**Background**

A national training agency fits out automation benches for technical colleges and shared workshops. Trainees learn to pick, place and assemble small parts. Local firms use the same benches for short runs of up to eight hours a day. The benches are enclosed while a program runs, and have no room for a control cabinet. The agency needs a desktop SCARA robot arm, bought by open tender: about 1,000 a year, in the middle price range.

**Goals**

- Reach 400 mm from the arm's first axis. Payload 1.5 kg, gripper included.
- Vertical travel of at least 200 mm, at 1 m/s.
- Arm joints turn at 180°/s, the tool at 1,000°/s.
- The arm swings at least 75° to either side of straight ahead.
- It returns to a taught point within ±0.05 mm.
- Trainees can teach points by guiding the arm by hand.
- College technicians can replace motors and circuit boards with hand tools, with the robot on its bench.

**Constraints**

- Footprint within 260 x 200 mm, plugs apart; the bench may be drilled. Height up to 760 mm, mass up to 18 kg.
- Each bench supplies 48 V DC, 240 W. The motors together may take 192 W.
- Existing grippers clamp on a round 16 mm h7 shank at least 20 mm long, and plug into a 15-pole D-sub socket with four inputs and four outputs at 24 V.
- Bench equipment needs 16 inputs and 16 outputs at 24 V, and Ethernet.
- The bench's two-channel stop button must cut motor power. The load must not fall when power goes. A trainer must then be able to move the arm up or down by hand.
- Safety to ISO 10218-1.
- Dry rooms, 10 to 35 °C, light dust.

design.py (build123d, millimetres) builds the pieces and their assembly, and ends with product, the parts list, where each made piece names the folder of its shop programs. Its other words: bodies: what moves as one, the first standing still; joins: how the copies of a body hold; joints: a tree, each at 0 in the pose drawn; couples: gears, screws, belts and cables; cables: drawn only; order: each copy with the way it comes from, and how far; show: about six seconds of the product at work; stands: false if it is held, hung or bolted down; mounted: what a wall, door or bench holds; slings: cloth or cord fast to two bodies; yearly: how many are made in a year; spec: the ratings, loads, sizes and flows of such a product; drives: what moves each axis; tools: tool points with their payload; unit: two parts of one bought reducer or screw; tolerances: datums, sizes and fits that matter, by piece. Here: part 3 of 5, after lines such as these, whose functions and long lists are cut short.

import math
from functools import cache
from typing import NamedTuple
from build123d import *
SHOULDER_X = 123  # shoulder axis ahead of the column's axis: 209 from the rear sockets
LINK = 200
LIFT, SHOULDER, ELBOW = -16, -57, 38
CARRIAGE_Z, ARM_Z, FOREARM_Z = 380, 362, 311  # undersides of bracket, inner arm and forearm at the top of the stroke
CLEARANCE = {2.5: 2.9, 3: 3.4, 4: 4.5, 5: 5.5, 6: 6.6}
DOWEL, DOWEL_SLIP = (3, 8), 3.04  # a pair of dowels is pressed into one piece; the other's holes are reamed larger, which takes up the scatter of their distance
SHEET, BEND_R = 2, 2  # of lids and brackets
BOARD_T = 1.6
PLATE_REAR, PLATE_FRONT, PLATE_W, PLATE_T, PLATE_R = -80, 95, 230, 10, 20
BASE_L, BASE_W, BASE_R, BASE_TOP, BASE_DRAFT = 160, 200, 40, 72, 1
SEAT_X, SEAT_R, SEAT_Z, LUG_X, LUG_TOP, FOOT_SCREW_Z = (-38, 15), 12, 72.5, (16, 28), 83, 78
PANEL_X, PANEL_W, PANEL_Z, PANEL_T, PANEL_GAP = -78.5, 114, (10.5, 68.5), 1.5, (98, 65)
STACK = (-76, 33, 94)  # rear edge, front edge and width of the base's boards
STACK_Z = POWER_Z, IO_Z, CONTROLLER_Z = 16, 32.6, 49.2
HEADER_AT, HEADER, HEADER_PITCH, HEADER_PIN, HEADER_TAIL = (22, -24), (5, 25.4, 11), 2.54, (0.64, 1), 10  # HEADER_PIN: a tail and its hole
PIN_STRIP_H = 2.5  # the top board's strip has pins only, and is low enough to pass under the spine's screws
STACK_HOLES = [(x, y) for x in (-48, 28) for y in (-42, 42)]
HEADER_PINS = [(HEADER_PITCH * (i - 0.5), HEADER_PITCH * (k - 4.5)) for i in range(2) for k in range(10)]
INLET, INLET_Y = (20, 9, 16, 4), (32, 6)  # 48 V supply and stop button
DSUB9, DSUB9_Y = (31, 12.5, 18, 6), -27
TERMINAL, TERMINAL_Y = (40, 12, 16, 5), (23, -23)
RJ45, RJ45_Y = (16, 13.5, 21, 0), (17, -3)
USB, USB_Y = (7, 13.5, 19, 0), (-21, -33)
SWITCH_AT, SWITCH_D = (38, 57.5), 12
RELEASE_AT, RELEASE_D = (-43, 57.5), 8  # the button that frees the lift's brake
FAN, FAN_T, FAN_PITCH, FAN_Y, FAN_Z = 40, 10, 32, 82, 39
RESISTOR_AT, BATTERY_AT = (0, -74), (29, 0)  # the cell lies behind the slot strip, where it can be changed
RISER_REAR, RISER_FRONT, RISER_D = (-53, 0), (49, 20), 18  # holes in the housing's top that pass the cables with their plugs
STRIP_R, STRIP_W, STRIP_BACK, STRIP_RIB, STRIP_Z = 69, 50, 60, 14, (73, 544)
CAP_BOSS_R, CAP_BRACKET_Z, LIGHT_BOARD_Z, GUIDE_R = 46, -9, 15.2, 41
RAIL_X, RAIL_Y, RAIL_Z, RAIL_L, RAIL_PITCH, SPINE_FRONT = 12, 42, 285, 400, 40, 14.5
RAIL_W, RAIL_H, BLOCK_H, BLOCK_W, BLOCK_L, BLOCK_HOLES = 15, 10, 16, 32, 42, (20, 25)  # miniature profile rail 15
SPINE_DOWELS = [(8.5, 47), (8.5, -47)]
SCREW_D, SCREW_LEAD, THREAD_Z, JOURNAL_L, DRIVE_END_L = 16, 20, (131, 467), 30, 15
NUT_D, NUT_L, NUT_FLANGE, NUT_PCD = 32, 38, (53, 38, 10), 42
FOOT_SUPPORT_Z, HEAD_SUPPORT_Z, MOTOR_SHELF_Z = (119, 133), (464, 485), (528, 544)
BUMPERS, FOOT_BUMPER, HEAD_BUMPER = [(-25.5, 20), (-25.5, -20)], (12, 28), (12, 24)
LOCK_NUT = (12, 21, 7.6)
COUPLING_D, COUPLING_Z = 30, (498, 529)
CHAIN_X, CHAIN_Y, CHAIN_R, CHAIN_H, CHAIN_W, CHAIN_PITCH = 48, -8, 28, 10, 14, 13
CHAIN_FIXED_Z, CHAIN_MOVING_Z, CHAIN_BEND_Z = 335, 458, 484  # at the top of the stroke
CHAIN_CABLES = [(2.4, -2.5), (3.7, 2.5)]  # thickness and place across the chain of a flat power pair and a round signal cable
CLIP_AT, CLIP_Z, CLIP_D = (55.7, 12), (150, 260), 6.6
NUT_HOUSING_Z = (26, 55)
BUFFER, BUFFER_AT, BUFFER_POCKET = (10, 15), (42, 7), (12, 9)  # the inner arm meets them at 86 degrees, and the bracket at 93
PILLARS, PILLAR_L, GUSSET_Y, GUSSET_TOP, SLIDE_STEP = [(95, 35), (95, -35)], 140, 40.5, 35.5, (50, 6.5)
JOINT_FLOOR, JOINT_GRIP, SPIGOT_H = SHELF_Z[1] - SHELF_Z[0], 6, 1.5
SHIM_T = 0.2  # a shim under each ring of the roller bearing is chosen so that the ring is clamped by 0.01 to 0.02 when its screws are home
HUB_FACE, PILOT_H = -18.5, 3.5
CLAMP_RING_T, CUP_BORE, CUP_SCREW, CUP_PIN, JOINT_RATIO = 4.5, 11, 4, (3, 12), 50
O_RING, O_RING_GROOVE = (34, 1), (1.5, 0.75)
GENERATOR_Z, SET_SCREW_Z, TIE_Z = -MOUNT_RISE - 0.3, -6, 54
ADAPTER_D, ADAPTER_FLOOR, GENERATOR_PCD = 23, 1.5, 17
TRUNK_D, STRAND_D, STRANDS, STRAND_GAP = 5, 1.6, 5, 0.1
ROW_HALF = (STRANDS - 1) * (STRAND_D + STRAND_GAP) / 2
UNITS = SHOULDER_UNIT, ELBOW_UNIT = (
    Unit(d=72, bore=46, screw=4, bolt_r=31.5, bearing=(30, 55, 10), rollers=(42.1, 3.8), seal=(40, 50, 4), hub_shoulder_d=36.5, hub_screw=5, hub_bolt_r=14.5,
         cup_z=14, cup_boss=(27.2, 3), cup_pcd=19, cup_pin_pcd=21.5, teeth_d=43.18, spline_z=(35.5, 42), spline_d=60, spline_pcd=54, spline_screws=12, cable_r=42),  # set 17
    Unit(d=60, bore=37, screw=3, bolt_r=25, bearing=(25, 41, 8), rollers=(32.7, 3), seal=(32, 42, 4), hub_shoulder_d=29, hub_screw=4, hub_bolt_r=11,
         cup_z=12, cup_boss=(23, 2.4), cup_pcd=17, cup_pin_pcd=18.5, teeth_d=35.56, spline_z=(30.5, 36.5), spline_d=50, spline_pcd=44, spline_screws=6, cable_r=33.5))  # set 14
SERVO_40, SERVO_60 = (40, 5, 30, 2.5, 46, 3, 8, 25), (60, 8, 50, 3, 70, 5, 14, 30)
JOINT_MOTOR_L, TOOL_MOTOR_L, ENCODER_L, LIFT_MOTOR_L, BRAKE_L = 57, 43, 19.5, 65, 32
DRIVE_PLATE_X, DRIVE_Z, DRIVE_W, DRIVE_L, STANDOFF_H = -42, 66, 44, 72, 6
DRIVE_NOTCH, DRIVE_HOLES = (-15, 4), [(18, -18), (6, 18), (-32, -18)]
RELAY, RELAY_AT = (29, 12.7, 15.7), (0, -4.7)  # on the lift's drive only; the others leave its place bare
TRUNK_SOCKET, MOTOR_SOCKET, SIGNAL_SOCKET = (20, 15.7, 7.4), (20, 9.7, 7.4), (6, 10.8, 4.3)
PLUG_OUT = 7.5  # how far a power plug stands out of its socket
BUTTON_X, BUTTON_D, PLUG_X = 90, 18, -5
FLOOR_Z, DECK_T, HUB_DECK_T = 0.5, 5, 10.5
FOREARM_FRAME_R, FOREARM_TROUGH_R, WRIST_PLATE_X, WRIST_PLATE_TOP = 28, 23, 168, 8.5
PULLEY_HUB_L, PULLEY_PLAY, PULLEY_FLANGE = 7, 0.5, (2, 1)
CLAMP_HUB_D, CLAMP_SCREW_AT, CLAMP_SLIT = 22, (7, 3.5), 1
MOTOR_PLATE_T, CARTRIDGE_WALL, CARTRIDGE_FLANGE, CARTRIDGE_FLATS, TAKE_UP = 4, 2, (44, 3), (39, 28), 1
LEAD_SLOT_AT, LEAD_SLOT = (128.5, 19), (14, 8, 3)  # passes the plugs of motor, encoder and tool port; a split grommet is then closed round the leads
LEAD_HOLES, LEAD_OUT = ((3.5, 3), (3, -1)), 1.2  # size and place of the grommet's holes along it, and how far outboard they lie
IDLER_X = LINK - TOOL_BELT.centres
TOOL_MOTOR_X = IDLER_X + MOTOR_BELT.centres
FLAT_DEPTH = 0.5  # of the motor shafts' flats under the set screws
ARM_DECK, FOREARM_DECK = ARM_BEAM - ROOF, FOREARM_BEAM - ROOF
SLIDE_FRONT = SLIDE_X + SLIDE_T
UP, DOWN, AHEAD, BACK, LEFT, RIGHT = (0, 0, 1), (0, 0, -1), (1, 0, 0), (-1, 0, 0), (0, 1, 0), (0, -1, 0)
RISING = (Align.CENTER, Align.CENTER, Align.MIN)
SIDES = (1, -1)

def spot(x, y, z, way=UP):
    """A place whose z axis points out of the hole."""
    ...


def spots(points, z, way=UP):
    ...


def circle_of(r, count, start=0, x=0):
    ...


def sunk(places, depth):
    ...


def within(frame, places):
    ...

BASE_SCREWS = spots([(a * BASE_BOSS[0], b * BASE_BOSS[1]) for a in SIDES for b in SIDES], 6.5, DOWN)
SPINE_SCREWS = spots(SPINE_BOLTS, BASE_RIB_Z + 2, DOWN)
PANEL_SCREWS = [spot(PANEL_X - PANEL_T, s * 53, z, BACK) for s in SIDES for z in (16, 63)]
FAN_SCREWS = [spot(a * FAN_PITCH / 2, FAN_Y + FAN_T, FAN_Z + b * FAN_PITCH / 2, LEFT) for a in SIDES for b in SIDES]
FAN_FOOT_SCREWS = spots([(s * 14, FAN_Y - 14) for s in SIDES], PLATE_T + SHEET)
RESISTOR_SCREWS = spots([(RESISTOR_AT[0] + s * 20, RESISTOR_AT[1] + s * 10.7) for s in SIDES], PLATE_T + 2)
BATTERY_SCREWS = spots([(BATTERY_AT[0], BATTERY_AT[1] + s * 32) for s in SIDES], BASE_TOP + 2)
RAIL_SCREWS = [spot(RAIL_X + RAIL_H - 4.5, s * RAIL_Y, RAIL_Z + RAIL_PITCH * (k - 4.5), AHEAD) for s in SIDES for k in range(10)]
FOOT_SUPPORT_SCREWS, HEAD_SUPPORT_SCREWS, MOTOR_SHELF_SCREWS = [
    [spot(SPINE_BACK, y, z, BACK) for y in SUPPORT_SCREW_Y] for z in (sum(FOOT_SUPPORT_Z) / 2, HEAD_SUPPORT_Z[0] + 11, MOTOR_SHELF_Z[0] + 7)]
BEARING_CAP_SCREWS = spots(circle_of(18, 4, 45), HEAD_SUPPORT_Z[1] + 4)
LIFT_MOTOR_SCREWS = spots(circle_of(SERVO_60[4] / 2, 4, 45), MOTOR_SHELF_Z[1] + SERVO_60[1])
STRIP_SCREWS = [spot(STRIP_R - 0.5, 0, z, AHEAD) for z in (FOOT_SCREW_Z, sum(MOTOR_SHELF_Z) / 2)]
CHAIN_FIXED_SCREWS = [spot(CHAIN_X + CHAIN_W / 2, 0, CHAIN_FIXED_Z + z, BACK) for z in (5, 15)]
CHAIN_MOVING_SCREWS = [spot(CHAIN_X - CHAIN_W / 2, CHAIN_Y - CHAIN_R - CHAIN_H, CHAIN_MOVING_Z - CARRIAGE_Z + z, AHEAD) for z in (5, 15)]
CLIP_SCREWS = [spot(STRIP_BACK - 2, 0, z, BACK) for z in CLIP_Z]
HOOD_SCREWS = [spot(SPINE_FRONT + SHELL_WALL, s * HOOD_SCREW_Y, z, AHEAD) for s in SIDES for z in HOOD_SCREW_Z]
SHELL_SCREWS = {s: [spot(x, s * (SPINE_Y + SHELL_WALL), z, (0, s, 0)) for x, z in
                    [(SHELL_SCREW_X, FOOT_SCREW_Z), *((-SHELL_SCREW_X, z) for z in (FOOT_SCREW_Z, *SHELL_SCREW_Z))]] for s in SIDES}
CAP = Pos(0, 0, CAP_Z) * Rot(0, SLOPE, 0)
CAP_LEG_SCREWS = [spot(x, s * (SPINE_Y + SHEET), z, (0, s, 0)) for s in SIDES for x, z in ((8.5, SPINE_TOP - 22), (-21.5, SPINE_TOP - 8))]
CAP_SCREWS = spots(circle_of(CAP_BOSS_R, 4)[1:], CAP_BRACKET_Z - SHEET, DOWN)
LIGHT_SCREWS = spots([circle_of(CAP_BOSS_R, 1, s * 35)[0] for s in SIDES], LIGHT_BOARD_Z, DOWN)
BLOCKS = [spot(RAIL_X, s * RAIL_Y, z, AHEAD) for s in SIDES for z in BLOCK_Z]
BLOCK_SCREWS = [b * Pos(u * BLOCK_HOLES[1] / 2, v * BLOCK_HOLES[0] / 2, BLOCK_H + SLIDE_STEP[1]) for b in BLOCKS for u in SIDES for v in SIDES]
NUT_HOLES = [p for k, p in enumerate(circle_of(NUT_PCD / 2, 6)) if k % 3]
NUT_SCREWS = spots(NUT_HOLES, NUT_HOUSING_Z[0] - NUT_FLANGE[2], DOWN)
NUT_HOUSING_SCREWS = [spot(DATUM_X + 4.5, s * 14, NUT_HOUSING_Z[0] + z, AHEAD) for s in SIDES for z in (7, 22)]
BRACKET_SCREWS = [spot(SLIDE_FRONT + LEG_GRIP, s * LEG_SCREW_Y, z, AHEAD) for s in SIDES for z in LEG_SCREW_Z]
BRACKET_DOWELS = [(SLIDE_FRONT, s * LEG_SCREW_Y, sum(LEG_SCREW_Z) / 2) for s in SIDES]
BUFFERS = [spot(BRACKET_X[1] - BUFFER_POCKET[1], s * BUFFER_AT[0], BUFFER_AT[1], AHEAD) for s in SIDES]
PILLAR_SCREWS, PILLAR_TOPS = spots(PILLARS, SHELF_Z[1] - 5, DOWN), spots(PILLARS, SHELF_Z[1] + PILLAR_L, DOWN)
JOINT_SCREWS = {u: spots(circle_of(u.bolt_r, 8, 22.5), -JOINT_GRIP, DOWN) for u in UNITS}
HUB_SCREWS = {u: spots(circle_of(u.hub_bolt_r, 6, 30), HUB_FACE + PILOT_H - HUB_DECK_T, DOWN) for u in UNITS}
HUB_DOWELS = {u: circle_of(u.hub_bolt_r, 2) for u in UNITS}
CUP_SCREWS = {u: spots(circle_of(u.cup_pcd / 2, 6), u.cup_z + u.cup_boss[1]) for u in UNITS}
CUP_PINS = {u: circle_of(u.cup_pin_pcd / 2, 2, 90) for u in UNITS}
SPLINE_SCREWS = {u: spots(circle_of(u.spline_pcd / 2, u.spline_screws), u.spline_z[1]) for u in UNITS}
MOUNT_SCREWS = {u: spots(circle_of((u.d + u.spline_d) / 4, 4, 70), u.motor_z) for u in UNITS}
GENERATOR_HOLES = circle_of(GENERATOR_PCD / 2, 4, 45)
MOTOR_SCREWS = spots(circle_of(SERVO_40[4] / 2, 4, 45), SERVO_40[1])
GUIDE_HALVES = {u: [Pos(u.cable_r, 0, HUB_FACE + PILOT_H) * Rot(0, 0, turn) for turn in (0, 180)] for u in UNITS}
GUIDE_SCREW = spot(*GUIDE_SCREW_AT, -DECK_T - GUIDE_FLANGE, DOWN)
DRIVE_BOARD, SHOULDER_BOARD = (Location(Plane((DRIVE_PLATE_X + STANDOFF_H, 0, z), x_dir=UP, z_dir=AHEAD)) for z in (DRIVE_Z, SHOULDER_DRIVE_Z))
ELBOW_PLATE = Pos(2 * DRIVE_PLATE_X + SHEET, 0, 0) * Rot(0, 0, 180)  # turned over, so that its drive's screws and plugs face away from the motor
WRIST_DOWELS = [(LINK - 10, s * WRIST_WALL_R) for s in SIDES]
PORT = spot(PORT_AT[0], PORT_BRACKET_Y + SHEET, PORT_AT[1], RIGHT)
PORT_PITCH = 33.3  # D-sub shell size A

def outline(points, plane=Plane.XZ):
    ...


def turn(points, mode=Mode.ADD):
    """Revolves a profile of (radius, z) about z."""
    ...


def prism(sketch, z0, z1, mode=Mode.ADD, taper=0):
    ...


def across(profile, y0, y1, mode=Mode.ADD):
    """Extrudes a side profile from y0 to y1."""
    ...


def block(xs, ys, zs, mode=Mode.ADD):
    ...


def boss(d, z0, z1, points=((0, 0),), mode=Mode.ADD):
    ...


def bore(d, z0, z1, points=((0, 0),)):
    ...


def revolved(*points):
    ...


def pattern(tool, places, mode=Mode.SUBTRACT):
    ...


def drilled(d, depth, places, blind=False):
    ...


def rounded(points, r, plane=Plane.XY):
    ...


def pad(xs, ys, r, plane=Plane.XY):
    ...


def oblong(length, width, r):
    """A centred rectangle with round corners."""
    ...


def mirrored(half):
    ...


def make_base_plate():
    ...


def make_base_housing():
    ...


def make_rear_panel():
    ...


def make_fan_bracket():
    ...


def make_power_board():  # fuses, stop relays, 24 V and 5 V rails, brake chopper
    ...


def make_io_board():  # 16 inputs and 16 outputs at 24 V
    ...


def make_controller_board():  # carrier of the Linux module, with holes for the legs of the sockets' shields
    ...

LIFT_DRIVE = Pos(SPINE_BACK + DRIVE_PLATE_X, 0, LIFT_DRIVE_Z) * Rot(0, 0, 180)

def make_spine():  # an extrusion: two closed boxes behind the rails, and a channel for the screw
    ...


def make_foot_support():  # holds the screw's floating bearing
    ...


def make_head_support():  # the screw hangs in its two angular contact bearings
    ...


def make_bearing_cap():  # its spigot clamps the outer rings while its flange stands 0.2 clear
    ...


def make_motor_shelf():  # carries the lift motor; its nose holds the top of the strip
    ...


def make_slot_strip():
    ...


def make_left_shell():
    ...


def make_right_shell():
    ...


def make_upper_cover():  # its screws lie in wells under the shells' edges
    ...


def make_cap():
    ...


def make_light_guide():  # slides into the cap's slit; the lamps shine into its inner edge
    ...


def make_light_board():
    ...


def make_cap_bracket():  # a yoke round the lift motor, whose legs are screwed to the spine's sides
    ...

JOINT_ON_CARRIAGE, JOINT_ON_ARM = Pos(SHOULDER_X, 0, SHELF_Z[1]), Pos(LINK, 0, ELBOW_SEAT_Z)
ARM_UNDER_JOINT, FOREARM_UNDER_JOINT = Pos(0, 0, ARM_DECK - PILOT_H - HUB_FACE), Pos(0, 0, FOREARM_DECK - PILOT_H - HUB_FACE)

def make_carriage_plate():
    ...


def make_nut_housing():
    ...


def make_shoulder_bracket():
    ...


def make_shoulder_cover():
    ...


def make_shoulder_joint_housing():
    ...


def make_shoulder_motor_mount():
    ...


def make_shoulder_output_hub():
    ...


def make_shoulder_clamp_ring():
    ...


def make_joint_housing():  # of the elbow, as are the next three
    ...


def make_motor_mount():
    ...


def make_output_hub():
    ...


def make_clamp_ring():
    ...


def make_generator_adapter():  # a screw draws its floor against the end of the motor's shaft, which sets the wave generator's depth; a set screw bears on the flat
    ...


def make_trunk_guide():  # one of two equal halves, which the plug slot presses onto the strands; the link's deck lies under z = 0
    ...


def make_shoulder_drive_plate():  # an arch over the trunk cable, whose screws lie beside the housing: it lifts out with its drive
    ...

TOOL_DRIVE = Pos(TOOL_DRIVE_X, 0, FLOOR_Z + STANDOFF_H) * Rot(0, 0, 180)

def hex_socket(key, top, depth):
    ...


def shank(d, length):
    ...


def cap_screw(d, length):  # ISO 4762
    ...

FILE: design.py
@cache
def button_screw(length):  # ISO 7380, M3
    with BuildPart() as screw:
        turn([(0, 1.65), (1.3, 1.65), (2.1, 1.2), (2.6, 0.66), (2.85, 0.25), (2.85, 0), (1.5, 0), *shank(3, length)])
        hex_socket(2, 1.65, 1.1)
    return screw.part


@cache
def flat_screw(d, length):  # ISO 10642
    with BuildPart() as screw:
        turn([(0, 0), (1.12 * d, 0), (d / 2, -0.62 * d), *shank(d, length)])
        hex_socket(d * 2 / 3, 0, 0.4 * d)
    return screw.part


@cache
def set_screw(d, length):  # ISO 4026
    with BuildPart() as screw:
        turn([(0, 0), (d / 2, 0), *shank(d, length)])
        hex_socket(d / 2, 0, 1.5)
    return screw.part


@cache
def tapping_screw(length):  # 2.9, pan head
    with BuildPart() as screw:
        turn([(0, 2.4), (1.8, 2.4), (2.75, 1.4), (2.75, 0), (1.45, 0), (1.45, 2.3 - length), (0.3, -length), (0, -length)])
        block((-1.4, 1.4), (-0.3, 0.3), (1.2, 2.4), Mode.SUBTRACT)
        block((-0.3, 0.3), (-1.4, 1.4), (1.2, 2.4), Mode.SUBTRACT)
    return screw.part


@cache
def dowel(d, length):  # ISO 2338
    return revolved((0, 0), (0.4 * d, 0), (d / 2, 0.1 * d), (d / 2, length - 0.1 * d), (0.4 * d, length), (0, length))


def sleeve(inner, outer, length, z=0):
    return revolved((inner / 2, z), (outer / 2, z), (outer / 2, z + length), (inner / 2, z + length))


@cache
def make_lock_nut():  # GUK, M12 x 1: four slots for a socket, and a nylon ring in its collar
    d, outer, high = LOCK_NUT
    with BuildPart() as nut:
        turn([(d / 2, 0), (9, 0), (outer / 2, 0.8), (outer / 2, 5), (9, 5), (8.5, high), (d / 2, high)])
        with PolarLocations(outer / 2, 4):
            Box(3, 3, 5, align=RISING, mode=Mode.SUBTRACT)
    return nut.part


def make_retaining_clip():  # DIN 6799, for a groove of 8
    with BuildPart() as clip:
        add(sleeve(8, 16, 1))
        block((0, 9), (-3.3, 3.3), (0, 1), Mode.SUBTRACT)
    return clip.part


@cache
def hex_standoff(length, stud=6):  # M3, male and female
    with BuildPart() as post:
        with BuildSketch():
            RegularPolygon(2.75, 6, major_radius=False)
        extrude(amount=length)
        boss(3, -stud, 0)
        bore(3, max(length - 9, 0.7), length)
    return post.part


def inner_ring(size):
    d, outer, width = size
    return sleeve(d, d + 0.32 * (outer - d), width)


def outer_ring(size):
    """A ball bearing's outer ring with its balls and shields."""
    d, outer, width = size
    r, lip = (d + 0.32 * (outer - d)) / 2, (outer - 0.3 * (outer - d)) / 2
    return revolved((r + 0.02, 0.3), (lip, 0.3), (lip, 0), (outer / 2, 0), (outer / 2, width), (lip, width), (lip, width - 0.3), (r + 0.02, width - 0.3))


def lip_seal(size):
    d, outer, w = size
    r, h = d / 2, (outer - d) / 2
    return revolved(*((r + a * h, b * w) for a, b in [(0.93, 0), (1, 0.1), (1, 0.9), (0.93, 1), (0.76, 1), (0.72, 0.28), (0.4, 0.28), (0.4, 0.9), (0.25, 0.95), (0, 0.72), (0.2, 0.28), (0.22, 0)]))


@cache
def grommet(hole):
    """For a wall of 5, which lies under z = 0."""
    r, lip, inner = hole / 2, hole / 2 + 1, hole / 2 - 1.7
    return revolved((inner, 1.5), (lip, 1.2), (lip, 0), (r, 0), (r, -DECK_T), (lip, -DECK_T), (r, -DECK_T - 1.2), (inner, -DECK_T - 1.2))


@cache
def make_trunk_tie():  # round a joint motor and the trunk's strands on its front
    flat, corner = SERVO_40[0] / 2, 13
    with BuildPart() as tie:
        with BuildSketch() as loop:
            Polygon(*mirrored([(flat + STRAND_D, ROW_HALF + STRAND_D / 2), (flat, corner), (corner, flat), (-corner, flat), (-flat, corner)]), align=None)
        extrude(offset(loop.sketch, 1, mode=Mode.PRIVATE) - loop.sketch, amount=1.25, both=True)
        block((-flat - 4, -flat - 1), (-2, 2), (-2, 2))
    return tie.part


@cache
def make_trunk_clip():  # a P-clip on the strip's rib
    with BuildPart() as clip:
        block((STRIP_BACK - 2, STRIP_BACK), (-4.5, CLIP_AT[1]), (-5, 5))
        boss(CLIP_D + 2, -5, 5, [CLIP_AT])
        bore(CLIP_D, -5, 5, [CLIP_AT])
        drilled(CLEARANCE[3], 2, [spot(STRIP_BACK, 0, 0, AHEAD)])
    return clip.part


def make_fan_nut():  # ISO 10511, M3
    with BuildPart() as nut:
        with BuildSketch():
            RegularPolygon(2.75, 6, major_radius=False)
        extrude(amount=2.4)
        turn([(0, 2.4), (2.6, 2.4), (2.2, 4), (0, 4)])
        bore(3, 0, 4)
    return nut.part


@cache
def make_lead_grommet():  # split along its holes, so that it goes round the leads; the right side's, whose deck lies under z = 0
    length, width, r = LEAD_SLOT
    with BuildPart() as plug:
        prism(oblong(length + 1.6, width + 1.6, r + 0.8), 0, 1.2)
        prism(oblong(*LEAD_SLOT), -DECK_T, 0)
        prism(oblong(length + 2, width, r), -DECK_T, -DECK_T - 1.2, taper=35)
        for d, x in LEAD_HOLES:
            bore(d, -DECK_T - 2, 2, [(x, -LEAD_OUT)])
    return plug.part


def make_o_ring():
    with BuildPart() as ring:
        Torus(sum(O_RING) / 2, O_RING[1] / 2)
    return ring.part


# ---------------------------------------------------------------- bought drive parts
def joint_shim(unit):
    return sleeve(unit.bore, unit.bearing[1] - 0.2, SHIM_T, SPIGOT_H - SHIM_T)


def hub_shim(unit):
    return sleeve(unit.bearing[0] + 0.1, unit.hub_shoulder_d, SHIM_T, SPIGOT_H - SHIM_T)


def roller_outer_ring(unit):
    (_, outer, width), p, h = unit.bearing, unit.rollers[0] / 2 + 0.25, 0.7 * unit.rollers[1]
    return revolved((p, 0), (outer / 2 - 0.4, 0), (outer / 2, 0.4), (outer / 2, width - 0.4), (outer / 2 - 0.4, width), (p, width),
                    (p, width / 2 + h), (p + h, width / 2), (p, width / 2 - h))


def roller_inner_ring(unit):
    (d, _, width), p, h = unit.bearing, unit.rollers[0] / 2, 0.7 * unit.rollers[1]
    low, high = width / 2 - h, width / 2 + h
    return revolved((d / 2 + 0.4, 0), (p - 0.25, 0), (p - 0.25, low), (p, low), (p + h, width / 2), (p, high), (p - 0.25, high), (p - 0.25, width),
                    (d / 2 + 0.4, width), (d / 2, width - 0.4), (d / 2, 0.4))


def circular_spline(unit):
    low, top = unit.spline_z
    with BuildPart() as ring:
        add(sleeve(unit.teeth_d + 0.07, unit.spline_d, top - low, low))
        chamfer(ring.edges().filter_by(GeomType.CIRCLE).group_by(SortBy.RADIUS)[-1], 0.4)
        drilled(3.5, top - low, SPLINE_SCREWS[unit])
    return ring.part


def flexspline(unit):
    r, t, b, low, (teeth, top) = 0.4965 * unit.teeth_d, 0.012 * unit.teeth_d, unit.cup_boss[0] / 2, unit.cup_z, unit.spline_z
    face = low + unit.cup_boss[1]
    with BuildPart() as cup:
        turn([(CUP_BORE / 2, low), (b, low), (b, low + t / 2), (r - 4 * t, low + t / 2), (r - t / 2, low + 4 * t), (r - t / 2, teeth - t), (r, teeth), (r, top - 0.1),
              (r - 1.5 * t, top - 0.1), (r - 1.5 * t, low + 4.5 * t), (r - 4.5 * t, low + 1.5 * t), (b, low + 1.5 * t), (b, face), (CUP_BORE / 2, face)])
        drilled(CLEARANCE[CUP_SCREW], face - low, CUP_SCREWS[unit])
        bore(CUP_PIN[0], low, face, CUP_PINS[unit])
    return cup.part


def wave_generator(unit):
    low, top, race = unit.spline_z[0], unit.motor_z + GENERATOR_Z, 0.41 * unit.teeth_d
    with BuildPart() as plug:
        add(sleeve(CUP_BORE, 0.95 * unit.teeth_d, top - low, low))
        add(sleeve(2 * race - 2, 2 * race + 2, 3, top - 2.5), mode=Mode.SUBTRACT)
        bore(CLEARANCE[3], low, top, GENERATOR_HOLES)
        boss(2.4, top - 2.5, top - 0.5, circle_of(race, 23))  # the thin bearing's balls
    return plug.part


def servo_section(servo):
    with BuildSketch() as section:
        Rectangle(servo[0], servo[0])
        chamfer(section.vertices(), 0.06 * servo[0])
    return section.sketch


def servo_frame(servo, z0, z1):
    """A length of a motor's body, fluted at the corners for its screws."""
    prism(servo_section(servo), z0, z1)
    for x, y in circle_of(servo[4] / 2, 4, 45):
        prism(pad(*(sorted((v - math.copysign(1.1 * servo[5], v), 2 * v)) for v in (x, y)), servo[5]), z0, z1, Mode.SUBTRACT)

@cache
def servo_case(servo, length):
    """Flange, pilot and stator; the shaft points down, the power lead leaves on the right."""
    size, flange, pilot, pilot_h, circle, screw, shaft, _ = servo
    with BuildPart() as case:
        servo_frame(servo, flange, length)
        prism(servo_section(servo), 0, flange)
        boss(pilot - 0.02, -pilot_h, 0)
        block((-5, 5), (-size / 2, -size / 2 - 6), (length - 17, length - 5))
        bore(screw + 0.5, 0, flange, circle_of(circle / 2, 4, 45))
        bore(shaft + 0.1, -pilot_h, length)
        bore(size / 2 + 1, flange + 4, length - 6)
    return case.part


@cache
def servo_rotor(servo, length, tail):
    size, flange, *_, screw, shaft, out = servo
    with BuildPart() as rotor:
        turn([(0, -out), (shaft / 2 - 0.5, -out), (shaft / 2, 0.5 - out), (shaft / 2, flange + 5), (size / 4, flange + 5), (size / 4, length - 7), (shaft / 2, length - 7), (shaft / 2, length + tail), (0, length + tail)])
        block((-shaft, shaft), (shaft / 2 - FLAT_DEPTH, shaft), (-out, -3), Mode.SUBTRACT)
        bore(screw, -out, shaft - out)
    return rotor.part


@cache
def servo_encoder(servo):
    d = servo[0] - 2
    with BuildPart() as encoder:
        boss(d, 0, ENCODER_L)
        fillet(encoder.edges().sort_by(Axis.Z)[-1], 2)
        block((-d / 2 - 3, 2 - d / 2), (-4, 4), (ENCODER_L - 11, ENCODER_L - 3))
        bore(servo[6] + 0.1, 0, 9)
    return encoder.part


def make_lift_brake():
    with BuildPart() as brake:
        servo_frame(SERVO_60, 0, BRAKE_L)
        block((-5, 5), (-SERVO_60[0] / 2, -SERVO_60[0] / 2 - 5), (16, 26))
        bore(SERVO_60[6] + 0.1, 0, BRAKE_L)
    return brake.part


def make_coupling():  # a slit beam with a clamp hub at each end
    low, top = COUPLING_Z
    shaft_end = THREAD_Z[1] + JOURNAL_L + DRIVE_END_L
    with BuildPart() as coupling:
        boss(COUPLING_D, low, top)
        bore(10, low, shaft_end + 1)
        bore(SERVO_60[6], shaft_end + 1, top)
        for k in range(3):
            block((-10 if k % 2 else -20, 20 if k % 2 else 10), (-20, 20), (shaft_end - 2 + 3 * k, shaft_end - 1 + 3 * k), Mode.SUBTRACT)
        for z0, z1 in ((low, shaft_end - 2), (shaft_end + 5, top)):
            block((-0.5, 0.5), (0, -20), (z0, z1), Mode.SUBTRACT)
            pattern(cap_screw(4, 12), [spot(4, -10.5, (z0 + z1) / 2, AHEAD)], Mode.ADD)
    return coupling.part


def make_ball_screw():
    low, high = THREAD_Z
    r, end = SCREW_D / 2, high + JOURNAL_L
    with BuildPart() as screw:
        turn([(0, low - 11), (5, low - 11), (5, low - 9.05), (4, low - 9.05), (4, low - 8), (5, low - 8), (5, low), (7.4, low), (r, low + 0.6), (r, high), (6, high), (6, end),
              (5, end), (5, end + DRIVE_END_L - 0.5), (4.5, end + DRIVE_END_L), (0, end + DRIVE_END_L)])
    return screw.part


def make_ball_nut():  # with a wiper in each end
    d, flats, t = NUT_FLANGE
    with BuildPart() as nut:
        boss(d, -t, 0)
        block((-flats / 2, flats / 2), (-d, d), (-t, 0), Mode.INTERSECT)
        boss(NUT_D - 0.02, 0, NUT_L - t)
        bore(SCREW_D, -t, NUT_L)
        bore(CLEARANCE[4], -t, 0, NUT_HOLES)
    return nut.part


def rail_section(play):
    w, h = RAIL_W / 2 + play, RAIL_H + play
    half = [(w, 0), (w, 5.5), (w - 1.2, 6.5 - play), (w - 1.2, 7.5 + play), (w, 8.5), (w, h)]
    return outline([*half, *((-x, z) for x, z in half[::-1])])


def make_rail():
    with BuildPart() as rail:
        across(rail_section(0), -RAIL_L / 2, RAIL_L / 2)
        holes = [(0, RAIL_PITCH * (k - 4.5)) for k in range(10)]
        bore(3.5, 0, RAIL_H, holes)
        bore(6, RAIL_H - 4.5, RAIL_H, holes)
    return rail.part


BLOCK_THREADS = [(u * BLOCK_HOLES[1] / 2, v * BLOCK_HOLES[0] / 2) for u in SIDES for v in SIDES]


def make_guide_block():
    with BuildPart() as guide:
        block((-BLOCK_W / 2, BLOCK_W / 2), (-13.5, 13.5), (4, BLOCK_H))
        block((0.5 - BLOCK_W / 2, BLOCK_W / 2 - 0.5), (-BLOCK_L / 2, BLOCK_L / 2), (4.3, BLOCK_H - 0.5))  # end caps with wipers
        across(rail_section(0.03), -BLOCK_L, BLOCK_L, Mode.SUBTRACT)
        bore(3, BLOCK_H - 4, BLOCK_H, BLOCK_THREADS)
    return guide.part


@cache
def bumper(d, h):  # with an M4 stud
    return revolved((0, -6), (2, -6), (2, 0), (d / 2, 0), (d / 2, h - 1), (d / 2 - 1, h), (0, h))


CHAIN_MOVING, CHAIN_BEND = CHAIN_MOVING_Z + LIFT, CHAIN_BEND_Z + LIFT / 2
CHAIN_ENDS = [(CHAIN_Y + CHAIN_R, CHAIN_FIXED_Z), (CHAIN_Y - CHAIN_R, CHAIN_MOVING)]


def make_cable_chain():
    """An upright loop between carriage plate and strip; at each end a bracket, whose strain relief grips both cables. Windows part its links."""
    def band(half):
        with BuildSketch(Plane.YZ.offset(CHAIN_X)) as loop:
            with Locations((CHAIN_Y, CHAIN_BEND)):
                Circle(CHAIN_R + half)
                Circle(CHAIN_R - half, mode=Mode.SUBTRACT)
                Rectangle(4 * CHAIN_R, 2 * CHAIN_R, align=(Align.CENTER, Align.MIN), mode=Mode.INTERSECT)
            for y, end in CHAIN_ENDS:
                with Locations((y, end)):
                    Rectangle(2 * half, CHAIN_BEND - end, align=(Align.CENTER, Align.MIN))
        return loop.sketch

    face, half, ((fixed_y, fixed_z), (moving_y, moving_z)) = CHAIN_W / 2, CHAIN_H / 2, CHAIN_ENDS
    with BuildPart() as chain:
        extrude(band(half), amount=face, both=True)
        extrude(band(half - 1.5), amount=face - 2, both=True, mode=Mode.SUBTRACT)
        straight = [Pos(CHAIN_X, fixed_y, z) * Rot(90, 0, 0) for z in range(fixed_z + 26, int(CHAIN_BEND) - 3, CHAIN_PITCH)]
        curved = [Pos(CHAIN_X, CHAIN_Y, CHAIN_BEND) * Rot(a - 90, 0, 0) * Pos(0, 0, CHAIN_R) for a in range(12, 180, 26)]
        with Locations(*straight, *curved):
            Box(CHAIN_W - 4, 6, CHAIN_H + 2, mode=Mode.SUBTRACT)
        block((CHAIN_X + face, STRIP_BACK), (-5, fixed_y + half), (fixed_z, fixed_z + 20))
        block((SLIDE_FRONT, CHAIN_X - face), (-SLIDE_STEP[0], moving_y + half), (moving_z, moving_z + 20))
        for y, end in CHAIN_ENDS:
            block((CHAIN_X - face, CHAIN_X + face), (y - half, y + half), (end, end + 8))
            for d, x in CHAIN_CABLES:
                bore(d, end, end + 8, [(CHAIN_X + x, y)])
        drilled(CLEARANCE[3], STRIP_BACK - CHAIN_X - face, CHAIN_FIXED_SCREWS + within(Pos(0, 0, CARRIAGE_Z + LIFT), CHAIN_MOVING_SCREWS))
    return chain.part


def belt_point(belt, s, h):
    """The point that lies s along a belt, from the top of its small pulley at the origin, and h outside its pitch line."""
    r1, r2, centres = belt.radius(belt.small), belt.radius(belt.large), belt.centres
    a = math.asin((r1 - r2) / centres)
    run, wrap = centres * math.cos(a), r2 * (math.pi - 2 * a)
    if s < run:
        return (r1 + h) * math.sin(a) + s * math.cos(a), (r1 + h) * math.cos(a) - s * math.sin(a)
    if s < run + wrap:
        t = math.pi / 2 - a - (s - run) / r2
        return centres + (r2 + h) * math.cos(t), (r2 + h) * math.sin(t)
    if (s := s - run - wrap) < run:
        return centres + (r2 + h) * math.sin(a) - s * math.cos(a), -(r2 + h) * math.cos(a) - s * math.sin(a)
    t = a - math.pi / 2 - (s - run) / r1
    return (r1 + h) * math.cos(t), (r1 + h) * math.sin(t)


def timing_belt(belt):
    tooth = [(-0.3, belt.land), (-0.15, belt.tip), (0.15, belt.tip), (0.3, belt.land)]
    inside = [belt_point(belt, (k + 0.5 + u) * belt.pitch, -h) for k in range(belt.teeth) for u, h in tooth]
    r1, r2, centres = belt.radius(belt.small) + belt.back, belt.radius(belt.large) + belt.back, belt.centres
    a = math.asin((r1 - r2) / centres)
    p, q = (r1 * math.sin(a), r1 * math.cos(a)), (centres + r2 * math.sin(a), r2 * math.cos(a))
    with BuildPart() as band:
        with BuildLine() as back:
            Line(p, q)
            ThreePointArc(q, (centres + r2, 0), (q[0], -q[1]))
            Line((q[0], -q[1]), (p[0], -p[1]))
            ThreePointArc((p[0], -p[1]), (-r1, 0), p)
        extrude(Face(back.wire(), [Wire.make_polygon(inside)]), amount=belt.width / 2, both=True)
    return band.part


def slit_hub(pulley):
    """A hub under its pulley is slit on one side, and that half is parted from the teeth; a screw across the slit draws it shut."""
    (x, y), r, top, low = CLAMP_SCREW_AT, pulley.hub_r, -pulley.half, -pulley.half - PULLEY_HUB_L
    block((0, r), (-CLAMP_SLIT / 2, CLAMP_SLIT / 2), (low, top), Mode.SUBTRACT)
    block((0, r), (-r, r), (top - CLAMP_SLIT / 2, top), Mode.SUBTRACT)
    block((x - 3, r), (y, r), (low, top), Mode.SUBTRACT)
    drilled(CLEARANCE[3], y, [spot(x, y, (low + top) / 2, LEFT)])
    drilled(3, y + r, [spot(x, y, (low + top) / 2, LEFT)])


def timing_pulley(pulley, turned=0):
    """About the middle of its belt, with a groove under each of the belt's teeth."""
    belt, half, z = pulley.belt, pulley.half, pulley.screw_z - pulley.belt.z
    r, depth = belt.radius(pulley.teeth) - belt.land, belt.tip - belt.land + 0.1
    pitch_points = [belt_point(belt, (k + 0.5) * belt.pitch, 0) for k in range(belt.teeth)]
    (x, y), axis = (min(pitch_points), 0) if pulley.flanged else (max(pitch_points), belt.centres)
    with BuildPart() as wheel:
        with BuildSketch():
            Circle(r)
            with PolarLocations(r, pulley.teeth, turned + math.degrees(math.atan2(y, x - axis))):
                Polygon(*mirrored([(0.3, 0.36 * belt.pitch), (-depth, 0.21 * belt.pitch)]), align=None, mode=Mode.SUBTRACT)
        extrude(amount=half, both=True)
        for s in SIDES * pulley.flanged:
            boss(2 * (r + PULLEY_FLANGE[0]), *sorted((s * half, s * (half - PULLEY_FLANGE[1]))))
        if pulley.hub:
            boss(2 * pulley.hub_r, *sorted((pulley.hub * half, pulley.hub * (half + PULLEY_HUB_L))))
        bore(pulley.bore, -20, 20)
        if pulley.clamp:
            slit_hub(pulley)
        else:
            drilled(3, pulley.hub_r, [spot(0, pulley.hub_r, z, LEFT), spot(-pulley.hub_r, 0, z, BACK)])
        if pulley.key:
            block((-pulley.key.size / 2, pulley.key.size / 2), (0, pulley.bore / 2 + pulley.key.way), (-20, 20), Mode.SUBTRACT)
    return wheel.part


# ---------------------------------------------------------------- bought electric parts
@cache
def rear_socket(size, columns, rows=1):
    """A socket on a board's rear edge, from its place in the panel's outer face."""
    w, h, depth, out = size
    with BuildPart() as body:
        block((-out, depth - out), (-w / 2, w / 2), (0, h))
        with BuildSketch(Plane.YZ.offset(-out)):
            with Locations((0, h / 2)):
                with GridLocations((w - 2) / columns, (h - 2) / rows, columns, rows):
                    Rectangle((w - 2) / columns - 1.2, (h - 2) / rows - 1.2)
        extrude(amount=8, mode=Mode.SUBTRACT)
    return body.part


def d_shell(length, pins, high):
    """The D-shaped shell of a female D-sub on z = 0, long along y, with its contacts."""
    prism(rounded([(-3.95, 0.8 - length / 2), (3.95, -length / 2), (3.95, length / 2), (-3.95, length / 2 - 0.8)], 2.2, Plane.XY), 0, high)
    bore(1.1, high - 4, high, [(1.42 if k % 2 == 0 else -1.42, (k - (pins - 1) / 2) * 1.385) for k in range(pins)])


def make_encoder_socket():  # D-sub 9, angled
    w, h, depth, out = DSUB9
    with BuildPart() as body:
        block((-h / 2, h / 2), (-w / 2, w / 2), (out - depth, 0))
        d_shell(16.3, 9, out)
        add([Pos(0, s * 12.5) * sleeve(3, 5, 5) for s in SIDES])
    return body.part


def make_tool_connector():  # D-sub 15, upright on its board
    with BuildPart() as body:
        prism(pad((-6.25, 6.25), (-19.6, 19.6), 1), -6, 0)
        d_shell(24.7, 15, 6)
        bore(3, -6, 0, [(0, s * PORT_PITCH / 2) for s in SIDES])
    return body.part


@cache
def make_signal_socket():
    """A keyed socket with its plug, on a board at z = 0; the lead leaves toward +x from x = 0."""
    depth, w, h = SIGNAL_SOCKET
    with BuildPart() as socket:
        block((-depth, -depth / 4), (-w / 2, w / 2), (0, h))
        block((-depth / 4, 0), (0.6 - w / 2, w / 2 - 0.6), (0.4, h - 0.4))
        block((-depth / 2, -0.5), (-1.5, 1.5), (h - 0.4, h + 0.8))
    return socket.part


@cache
def power_socket(size):
    """An angled Micro-Fit socket with its plug, which stands beyond the board's edge; the lead leaves toward +x from x = 0."""
    depth, w, h = size
    with BuildPart() as socket:
        block((-depth, 2.6 - depth), (3 - w / 2, w / 2 - 3), (0, h - 1.8))  # the pins' knees
        block((2.6 - depth, -PLUG_OUT), (-w / 2, w / 2), (0, h))
        block((-PLUG_OUT, 0), (1.4 - w / 2, w / 2 - 1.4), (-0.45, h + 0.45))
        block((-PLUG_OUT - 4, -1), (-1.7, 1.7), (h, h + 3))  # the latch
    return socket.part


@cache
def stacking_header(tail, high=HEADER[2]):
    """A socket strip on a board at z = 0, whose tails stand so far out of the board's underside. A lower one has tails but no sockets."""
    with BuildPart() as header:
        Box(*HEADER[:2], high, align=RISING)
        boss(HEADER_PIN[0], -BOARD_T - tail, 0, HEADER_PINS)
        if high == HEADER[2]:
            bore(HEADER_PIN[0], HEADER[2] - 7, HEADER[2], HEADER_PINS)
    return header.part


def make_winding_relay():  # shorts the lift motor's windings, so that the arm can't drop when its brake is released
    with BuildPart() as relay:
        Box(*RELAY, align=RISING)
    return relay.part


@cache
def panel_nut(d):  # with a pitch of 0.75
    with BuildPart() as nut:
        with BuildSketch():
            RegularPolygon(d / 2 + 1, 6, major_radius=False)
            Circle(d / 2, mode=Mode.SUBTRACT)
        extrude(amount=-2)
    return nut.part


SWITCH_END, RELEASE_END, BUTTON_END = -24, -18, -14  # where the leads leave their plugs


def button_plug(end):
    """A keyed plug of two poles in the back of a button."""
    block((-3, 3), (-2, 2), (end, end + 4))
    block((-1, 1), (2, 2.8), (end + 1, end + 4))


def make_power_switch():
    with BuildPart() as switch:
        turn([(0, 5), (4.2, 5), (4.5, 4.7), (4.5, 2), (6.5, 2), (7, 1.5), (7, 0), (SWITCH_D / 2, 0), (SWITCH_D / 2, -16), (4, -16), (4, -20), (0, -20)])
        button_plug(SWITCH_END)
    return switch.part


def make_release_button():  # lies flush in its bezel, so that it isn't pressed by chance
    r = RELEASE_D / 2
    with BuildPart() as button:
        turn([(0, 1.2), (r - 1.2, 1.2), (r - 1, 0.8), (r - 0.8, 1.2), (r + 0.5, 1.2), (r + 1, 0.7), (r + 1, 0), (r, 0), (r, RELEASE_END + 4), (0, RELEASE_END + 4)])
        button_plug(RELEASE_END)
    return button.part


def make_guide_button():  # frees the joints for guiding by hand
    with BuildPart() as button:
        Sphere(BUTTON_D / 2)
        block((-10, 10), (-10, 10), (0.5, 10), Mode.INTERSECT)
        boss(SWITCH_D, -10, 0.5)
        button_plug(BUTTON_END)
    return button.part


def make_hole_plug():
    return revolved((0, -1.6), (4, -1.5), (6, -0.6), (6, 0), (5, 0), (5, SHEET), (5.3, SHEET + 0.1), (4.6, SHEET + 2.5), (3.8, SHEET + 2.5), (3.8, 0), (0, 0))


def make_fan():
    with BuildPart() as fan:
        prism(pad((-FAN / 2, FAN / 2), (-FAN / 2, FAN / 2), 3), 0, FAN_T)
        bore(FAN - 2.5, 0, FAN_T)
        bore(3.5, 0, FAN_T, [(a * FAN_PITCH / 2, b * FAN_PITCH / 2) for a in SIDES for b in SIDES])
        boss(21, 0, FAN_T - 1)
        with PolarLocations(14.5, 4):
            Box(10, 2, 1.5, align=RISING)
        with Locations(*[Rot(0, 0, 360 * k / 7) * Pos(14, 0, 5.5) * Rot(35, 0, 0) for k in range(7)]):
            Box(8, 8, 0.8)
    return fan.part


def make_braking_resistor():
    with BuildPart() as resistor:
        block((-25, 25), (-14.5, 14.5), (0, 2))
        with BuildSketch(Plane.YZ):
            with Locations((0, 8)):
                RectangleRounded(15, 15, 3)
        extrude(amount=25, both=True)
        with Locations(spot(0, 0, 8, AHEAD)):
            Cylinder(1.5, 66)
        bore(CLEARANCE[3], 0, 2, [(s * 20, s * 10.7) for s in SIDES])
    return resistor.part


def make_encoder_battery():  # keeps the encoders' count of turns
    with BuildPart() as holder:
        block((-8.5, 8.5), (-36, 36), (0, 2))
        for s in SIDES:
            block((-8.5, 8.5), (s * 25, s * 28), (2, 17))
        with Locations(spot(0, 0, 9.2, LEFT)):
            Cylinder(7.25, 50)
        bore(CLEARANCE[3], 0, 2, [(0, s * 32) for s in SIDES])
    return holder.part


# ---------------------------------------------------------------- where the links stand
HOME = Rot(0, 0, -90)
CARRIAGE = HOME * Pos(0, 0, CARRIAGE_Z + LIFT)
ARM = HOME * Pos(SHOULDER_X, 0, ARM_Z + LIFT) * Rot(0, 0, SHOULDER)
FOREARM = ARM * Pos(LINK, 0, FOREARM_Z - ARM_Z) * Rot(0, 0, ELBOW)
JOINTS = SHOULDER_JOINT, ELBOW_JOINT = CARRIAGE * JOINT_ON_CARRIAGE, ARM * JOINT_ON_ARM  # the fixed sides
OUTPUTS = SHOULDER_OUTPUT, ELBOW_OUTPUT = ARM * ARM_UNDER_JOINT, FOREARM * FOREARM_UNDER_JOINT  # the turning sides
MOTORS = [j * Pos(0, 0, u.motor_z) for j, u in zip(JOINTS, UNITS)]
STATORS = [MOTORS[0], MOTORS[1] * Rot(0, 0, 180)]  # each power lead leaves on the side of its socket
LIFT_MOTOR = HOME * Pos(0, 0, MOTOR_SHELF_Z[1])
TOOL_MOTOR = FOREARM * Pos(TOOL_MOTOR_X, 0, FOREARM_DECK + MOTOR_PLATE_T)
IDLER, TOOL = FOREARM * Pos(IDLER_X, 0), FOREARM * Pos(LINK, 0)
DRIVE_PLATES = [ELBOW_JOINT * ELBOW_PLATE, HOME * LIFT_DRIVE]
DRIVES = [SHOULDER_JOINT * SHOULDER_BOARD, *(plate * DRIVE_BOARD for plate in DRIVE_PLATES), FOREARM * TOOL_DRIVE]  # shoulder, elbow, lift, tool
POWER_BOARD, IO_BOARD, CONTROLLER = (HOME * Pos(0, 0, z) for z in STACK_Z)
TOOL_BOARD, LIGHT_BOARD = FOREARM * PORT * Pos(0, 0, -6 - BOARD_T), HOME * CAP * Pos(0, 0, LIGHT_BOARD_Z)
DOWELS = [*within(HOME, spots(SPINE_DOWELS, SEAT_Z)), *(o * p for o, u in zip(OUTPUTS, UNITS) for p in spots(HUB_DOWELS[u], HUB_FACE, DOWN)),
          *within(FOREARM, spots(WRIST_DOWELS, WRIST_PLATE_TOP)), *(CARRIAGE * spot(*at, AHEAD) for at in BRACKET_DOWELS)]
PANEL_FACE = PANEL_X - PANEL_T
SWITCH, RELEASE = (HOME * spot(PANEL_FACE, *at, BACK) for at in (SWITCH_AT, RELEASE_AT))
BUTTON = ARM * spot(BUTTON_X, 0, FLOOR_Z + 0.5, DOWN)


def mouth(x, y, heading, under=False):
    """Where a socket's lead leaves it, on top of a board or under it."""
    return Pos(x, y, 0 if under else BOARD_T) * Rot(0, 0, heading) * Rot(180 * under, 0, 0)


# Sockets inside the robot: x, y and heading of the mouth on their boards
TRUNK_IN, AUX = (DRIVE_NOTCH[0] - PLUG_OUT, 13, 180), (2.5 - DRIVE_L / 2, -3.5, 180)
TRUNK_OUT, MOTOR_OUT, ENCODER_IN = (DRIVE_L / 2 + PLUG_OUT, -13, 0), (DRIVE_L / 2 + PLUG_OUT, 14, 0), (21.5, 2, 0)
ARM_FEED, LIFT_FEED, RESISTOR_OUT = (STACK[1] + PLUG_OUT, 18, 0), (STACK[1] + PLUG_OUT, 0, 0), (0, -STACK[2] / 2 - PLUG_OUT, -90)
BATTERY_IN, FAN_OUT = (32, -22, 0), (-34, 46, 90)
SWITCH_IN, LIGHT_OUT = (-36, 31, 180), (32, 10, 0)
LIGHT_IN, TOOL_IN = (44, 9, 90, True), (14, 22, 90, True)

if __name__ == "__main__":
    assembly = Compound(children=[
        # Base
        HOME * make_base_plate(),  # Base plate-1
        HOME * make_base_housing(),  # Base housing-1
        *[HOME * p * cap_screw(6, 16) for p in BASE_SCREWS],  # Base screw
        HOME * make_rear_panel(),  # Rear panel-1
        *[HOME * p * button_screw(8) for p in PANEL_SCREWS],  # Panel screw
        SWITCH * make_power_switch(),  # Power switch-1
        SWITCH * Pos(0, 0, -PANEL_T) * panel_nut(SWITCH_D),  # Switch nut-1
        RELEASE * make_release_button(),  # Brake release button-1
        RELEASE * Pos(0, 0, -PANEL_T) * Rot(0, 0, 90) * panel_nut(RELEASE_D),  # Release nut-1
        POWER_BOARD * make_power_board(),  # Power board-1
        IO_BOARD * make_io_board(),  # IO board-1
        CONTROLLER * make_controller_board(),  # Controller board-1
        *[HOME * p * hex_standoff(POWER_Z - PLATE_T) for p in spots(STACK_HOLES, PLATE_T)],  # Short standoff
        *[b * p * hex_standoff(15) for b in (POWER_BOARD, IO_BOARD) for p in spots(STACK_HOLES, BOARD_T)],  # Long standoff
        *[CONTROLLER * p * button_screw(6) for p in spots(STACK_HOLES, BOARD_T)],  # Stack screw
        POWER_BOARD * Pos(*HEADER_AT, BOARD_T) * stacking_header(1.5),  # Stacking socket-1
        IO_BOARD * Pos(*HEADER_AT, BOARD_T) * stacking_header(HEADER_TAIL),  # Stacking header-1
        CONTROLLER * Pos(*HEADER_AT, BOARD_T) * stacking_header(HEADER_TAIL, PIN_STRIP_H),  # Stacking pin strip-1
        *[POWER_BOARD * Pos(PANEL_FACE, y, BOARD_T) * rear_socket(INLET, 2) for y in INLET_Y[:1]],  # Supply inlet
        *[POWER_BOARD * Pos(PANEL_FACE, y, BOARD_T) * rear_socket(INLET, 4) for y in INLET_Y[1:]],  # Stop inlet
        POWER_BOARD * spot(PANEL_FACE, DSUB9_Y, BOARD_T + DSUB9[1] / 2, BACK) * Rot(0, 0, 90) * make_encoder_socket(),  # Conveyor socket-1
        *[IO_BOARD * Pos(PANEL_FACE, y, BOARD_T) * rear_socket(TERMINAL, 10, 2) for y in TERMINAL_Y],  # IO terminal
        *[CONTROLLER * Pos(PANEL_FACE, y, BOARD_T) * rear_socket(RJ45, 1) for y in RJ45_Y],  # Ethernet socket
        *[CONTROLLER * Pos(PANEL_FACE, y, BOARD_T) * rear_socket(USB, 1) for y in USB_Y],  # USB socket
        HOME * make_fan_bracket(),  # Fan bracket-1
        HOME * spot(0, FAN_Y, FAN_Z, LEFT) * make_fan(),  # Fan-1
        *[HOME * p * button_screw(16) for p in FAN_SCREWS],  # Fan screw
        *[HOME * p * Rot(180, 0, 0) * make_fan_nut() for p in sunk(FAN_SCREWS, FAN_T + SHEET)],  # Fan nut
        HOME * Pos(*RESISTOR_AT, PLATE_T) * make_braking_resistor(),  # Braking resistor-1
        HOME * Pos(*BATTERY_AT, BASE_TOP) * make_encoder_battery(),  # Encoder battery-1
        *[HOME * p * cap_screw(3, 8) for p in FAN_FOOT_SCREWS + RESISTOR_SCREWS + BATTERY_SCREWS],  # Floor screw
        # Column and lift drive
        HOME * make_spine(),  # Spine-1
        *[HOME * p * cap_screw(6, 25) for p in SPINE_SCREWS],  # Spine screw
        *[p * dowel(*DOWEL) for p in sunk(DOWELS, DOWEL[1] / 2)],  # Dowel
        *[HOME * p * grommet(RISER_D) for p in spots((RISER_REAR, RISER_FRONT), BASE_TOP)],  # Riser grommet
        *[HOME * spot(RAIL_X, s * RAIL_Y, RAIL_Z, AHEAD) * make_rail() for s in SIDES],  # Rail

        *[HOME * p * cap_screw(3, 12) for p in RAIL_SCREWS],  # Rail screw
        HOME * make_ball_screw(),  # Ball screw-1
        HOME * make_foot_support(),  # Foot support-1
        HOME * Pos(0, 0, THREAD_Z[0] - 8) * outer_ring((10, 26, 8)),  # Foot bearing outer ring-1
        HOME * Pos(0, 0, THREAD_Z[0] - 8) * inner_ring((10, 26, 8)),  # Foot bearing inner ring-1
        HOME * Pos(0, 0, THREAD_Z[0] - 9) * make_retaining_clip(),  # Retaining clip-1
        HOME * make_head_support(),  # Head support-1
        *[HOME * Pos(0, 0, THREAD_Z[1] + 8 * k) * outer_ring((12, 28, 8)) for k in range(2)],  # Head bearing outer ring
        *[HOME * Pos(0, 0, THREAD_Z[1] + 8 * k) * inner_ring((12, 28, 8)) for k in range(2)],  # Head bearing inner ring
        HOME * Pos(0, 0, HEAD_SUPPORT_Z[1]) * make_bearing_cap(),  # Bearing cap-1
        *[HOME * p * cap_screw(3, 10) for p in BEARING_CAP_SCREWS],  # Bearing cap screw
        HOME * Pos(0, 0, THREAD_Z[1] + 16) * sleeve(12.1, 16, 2),  # Nut spacer-1
        HOME * Pos(0, 0, THREAD_Z[1] + 18) * make_lock_nut(),  # Lock nut-1
        *[HOME * p * bumper(*FOOT_BUMPER) for p in spots(BUMPERS, FOOT_SUPPORT_Z[1])],  # Foot bumper
        *[HOME * p * bumper(*HEAD_BUMPER) for p in spots(BUMPERS, HEAD_SUPPORT_Z[0], DOWN)],  # Head bumper
        *[HOME * p * cap_screw(5, 12) for p in FOOT_SUPPORT_SCREWS + HEAD_SUPPORT_SCREWS + MOTOR_SHELF_SCREWS],  # Support screw
        HOME * make_coupling(),  # Coupling-1
        HOME * make_motor_shelf(),  # Motor shelf-1
        LIFT_MOTOR * servo_case(SERVO_60, LIFT_MOTOR_L),  # Lift motor stator-1
        LIFT_MOTOR * servo_rotor(SERVO_60, LIFT_MOTOR_L, BRAKE_L + 8),  # Lift motor rotor-1
        LIFT_MOTOR * Pos(0, 0, LIFT_MOTOR_L) * make_lift_brake(),  # Lift motor brake-1
        LIFT_MOTOR * Pos(0, 0, LIFT_MOTOR_L + BRAKE_L) * servo_encoder(SERVO_60),  # Lift motor encoder-1
        *[HOME * p * cap_screw(5, 20) for p in LIFT_MOTOR_SCREWS],  # Lift motor screw
        HOME * make_cable_chain(),  # Cable chain-1
        *[p * cap_screw(3, 10) for p in within(HOME, CHAIN_FIXED_SCREWS) + within(CARRIAGE, CHAIN_MOVING_SCREWS)],  # Chain screw
        *[HOME * Pos(0, 0, z) * make_trunk_clip() for z in CLIP_Z],  # Trunk clip
        *[HOME * p * cap_screw(3, 6) for p in CLIP_SCREWS],  # Clip screw
        HOME * make_slot_strip(),  # Slot strip-1
        *[HOME * p * flat_screw(3, 16) for p in STRIP_SCREWS],  # Strip screw
        HOME * make_upper_cover(),  # Upper cover-1
        *[HOME * p * button_screw(8) for p in HOOD_SCREWS],  # Upper cover screw
        HOME * make_left_shell(),  # Left shell-1
        HOME * make_right_shell(),  # Right shell-1
        *[HOME * p * button_screw(8) for s in SIDES for p in SHELL_SCREWS[s]],  # Shell screw
        HOME * CAP * make_cap(),  # Cap-1
        HOME * CAP * make_light_guide(),  # Light guide-1
        LIGHT_BOARD * make_light_board(),  # Light board-1
        *[HOME * CAP * p * tapping_screw(13) for p in LIGHT_SCREWS],  # Light screw
        HOME * CAP * make_cap_bracket(),  # Cap bracket-1
        *[HOME * CAP * p * tapping_screw(9.5) for p in CAP_SCREWS],  # Cap screw
        *[HOME * p * button_screw(8) for p in CAP_LEG_SCREWS],  # Cap bracket screw
        # Carriage
        *[CARRIAGE * p * make_guide_block() for p in BLOCKS],  # Guide block
        CARRIAGE * make_carriage_plate(),  # Carriage plate-1
        *[CARRIAGE * p * cap_screw(3, 10) for p in BLOCK_SCREWS],  # Block screw
        CARRIAGE * Pos(0, 0, NUT_HOUSING_Z[0]) * make_ball_nut(),  # Ball nut-1
        CARRIAGE * make_nut_housing(),  # Nut housing-1
        *[CARRIAGE * p * cap_screw(4, 18) for p in NUT_SCREWS],  # Ball nut screw
        *[CARRIAGE * p * cap_screw(5, 12) for p in NUT_HOUSING_SCREWS],  # Nut housing screw
        CARRIAGE * make_shoulder_bracket(),  # Shoulder bracket-1
        *[CARRIAGE * p * cap_screw(5, 35) for p in BRACKET_SCREWS],  # Bracket screw
        *[CARRIAGE * p * bumper(*BUFFER) for p in BUFFERS],  # Shoulder buffer
        CARRIAGE * make_shoulder_cover(),  # Shoulder cover-1
        *[CARRIAGE * p * sleeve(3, 4, 6, -6) for p in PILLAR_TOPS],  # Insert
        *[CARRIAGE * p * hex_standoff(PILLAR_L) for p in PILLAR_TOPS],  # Pillar
        *[CARRIAGE * p * cap_screw(3, 10) for p in PILLAR_SCREWS],  # Pillar screw
        # Shoulder unit
        SHOULDER_JOINT * make_shoulder_joint_housing(),  # Shoulder joint housing-1
        *[SHOULDER_JOINT * p * cap_screw(SHOULDER_UNIT.screw, 14) for p in JOINT_SCREWS[SHOULDER_UNIT]],  # Shoulder joint screw
        SHOULDER_JOINT * Pos(0, 0, 0.5 - JOINT_FLOOR) * lip_seal(SHOULDER_UNIT.seal),  # Shoulder joint seal-1
        SHOULDER_JOINT * joint_shim(SHOULDER_UNIT),  # Shoulder joint shim-1
        SHOULDER_JOINT * Pos(0, 0, SPIGOT_H) * roller_outer_ring(SHOULDER_UNIT),  # Shoulder roller bearing outer ring-1
        SHOULDER_OUTPUT * Pos(0, 0, SPIGOT_H) * roller_inner_ring(SHOULDER_UNIT),  # Shoulder roller bearing inner ring-1
        SHOULDER_OUTPUT * make_shoulder_output_hub(),  # Shoulder output hub-1
        SHOULDER_OUTPUT * hub_shim(SHOULDER_UNIT),  # Shoulder hub shim-1
        *[SHOULDER_OUTPUT * p * cap_screw(SHOULDER_UNIT.hub_screw, 16) for p in HUB_SCREWS[SHOULDER_UNIT]],  # Shoulder hub screw
        SHOULDER_OUTPUT * make_shoulder_clamp_ring(),  # Shoulder clamp ring-1
        SHOULDER_OUTPUT * flexspline(SHOULDER_UNIT),  # Shoulder flexspline-1
        SHOULDER_JOINT * circular_spline(SHOULDER_UNIT),  # Shoulder circular spline-1
        SHOULDER_JOINT * wave_generator(SHOULDER_UNIT),  # Shoulder wave generator-1
        SHOULDER_JOINT * make_shoulder_motor_mount(),  # Shoulder motor mount-1
        # Elbow unit
        ELBOW_JOINT * make_joint_housing(),  # Joint housing-1
        *[ELBOW_JOINT * p * cap_screw(ELBOW_UNIT.screw, 12) for p in JOINT_SCREWS[ELBOW_UNIT]],  # Joint screw
        ELBOW_JOINT * Pos(0, 0, 0.5 - JOINT_FLOOR) * lip_seal(ELBOW_UNIT.seal),  # Joint seal-1
        ELBOW_JOINT * joint_shim(ELBOW_UNIT),  # Joint shim-1
        ELBOW_JOINT * Pos(0, 0, SPIGOT_H) * roller_outer_ring(ELBOW_UNIT),  # Roller bearing outer ring-1
        ELBOW_OUTPUT * Pos(0, 0, SPIGOT_H) * roller_inner_ring(ELBOW_UNIT),  # Roller bearing inner ring-1
        ELBOW_OUTPUT * make_output_hub(),  # Output hub-1
        ELBOW_OUTPUT * hub_shim(ELBOW_UNIT),  # Hub shim-1
        *[ELBOW_OUTPUT * p * cap_screw(ELBOW_UNIT.hub_screw, 14) for p in HUB_SCREWS[ELBOW_UNIT]],  # Hub screw
        ELBOW_OUTPUT * make_clamp_ring(),  # Clamp ring-1
        ELBOW_OUTPUT * flexspline(ELBOW_UNIT),  # Flexspline-1
        ELBOW_JOINT * circular_spline(ELBOW_UNIT),  # Circular spline-1
        ELBOW_JOINT * wave_generator(ELBOW_UNIT),  # Wave generator-1
        ELBOW_JOINT * make_motor_mount(),  # Motor mount-1
        # What both units have
        *[o * p * cap_screw(CUP_SCREW, 14) for o, u in zip(OUTPUTS, UNITS) for p in CUP_SCREWS[u]],  # Flexspline screw
        *[o * p * dowel(*CUP_PIN) for o, u in zip(OUTPUTS, UNITS) for p in spots(CUP_PINS[u], u.cup_z + u.cup_boss[1] - 0.2, DOWN)],  # Flexspline pin
        *[j * p * cap_screw(3, 12) for j, u in zip(JOINTS, UNITS) for p in SPLINE_SCREWS[u]],  # Spline screw
        *[j * p * cap_screw(2.5, 16) for j, u in zip(JOINTS, UNITS) for p in MOUNT_SCREWS[u]],  # Mount screw
        *[m * make_generator_adapter() for m in MOTORS],  # Generator adapter
        *[j * p * cap_screw(3, 10) for j, u in zip(JOINTS, UNITS) for p in spots(GENERATOR_HOLES, u.spline_z[0], DOWN)],  # Generator screw
        *[m * spot(0, 0, -SERVO_40[7] - ADAPTER_FLOOR, DOWN) * cap_screw(3, 8) for m in MOTORS],  # Adapter end screw
        *[m * spot(0, SERVO_40[6] / 2 - FLAT_DEPTH + 6, SET_SCREW_Z, LEFT) * set_screw(3, 6) for m in MOTORS],  # Adapter set screw
        *[m * Pos(0, 0, -O_RING_GROOVE[1] / 2) * make_o_ring() for m in MOTORS],  # O-ring
        *[m * servo_case(SERVO_40, JOINT_MOTOR_L) for m in STATORS],  # Joint motor stator
        *[m * servo_rotor(SERVO_40, JOINT_MOTOR_L, 8) for m in MOTORS],  # Joint motor rotor
        *[m * Pos(0, 0, JOINT_MOTOR_L) * servo_encoder(SERVO_40) for m in MOTORS],  # Joint motor encoder
        *[m * p * cap_screw(3, 10) for m in MOTORS for p in MOTOR_SCREWS],  # Joint motor screw
        *[m * Pos(0, 0, TIE_Z) * make_trunk_tie() for m in MOTORS],  # Trunk tie
        *[o * p * make_trunk_guide() for o, u in zip(OUTPUTS, UNITS) for p in GUIDE_HALVES[u]],  # Trunk guide
        *[o * p * GUIDE_SCREW * cap_screw(2.5, 6) for o, u in zip(OUTPUTS, UNITS) for p in GUIDE_HALVES[u]],  # Guide screw
        # Servo drives, and the sockets on all boards
        SHOULDER_JOINT * make_shoulder_drive_plate(),  # Shoulder drive plate-1
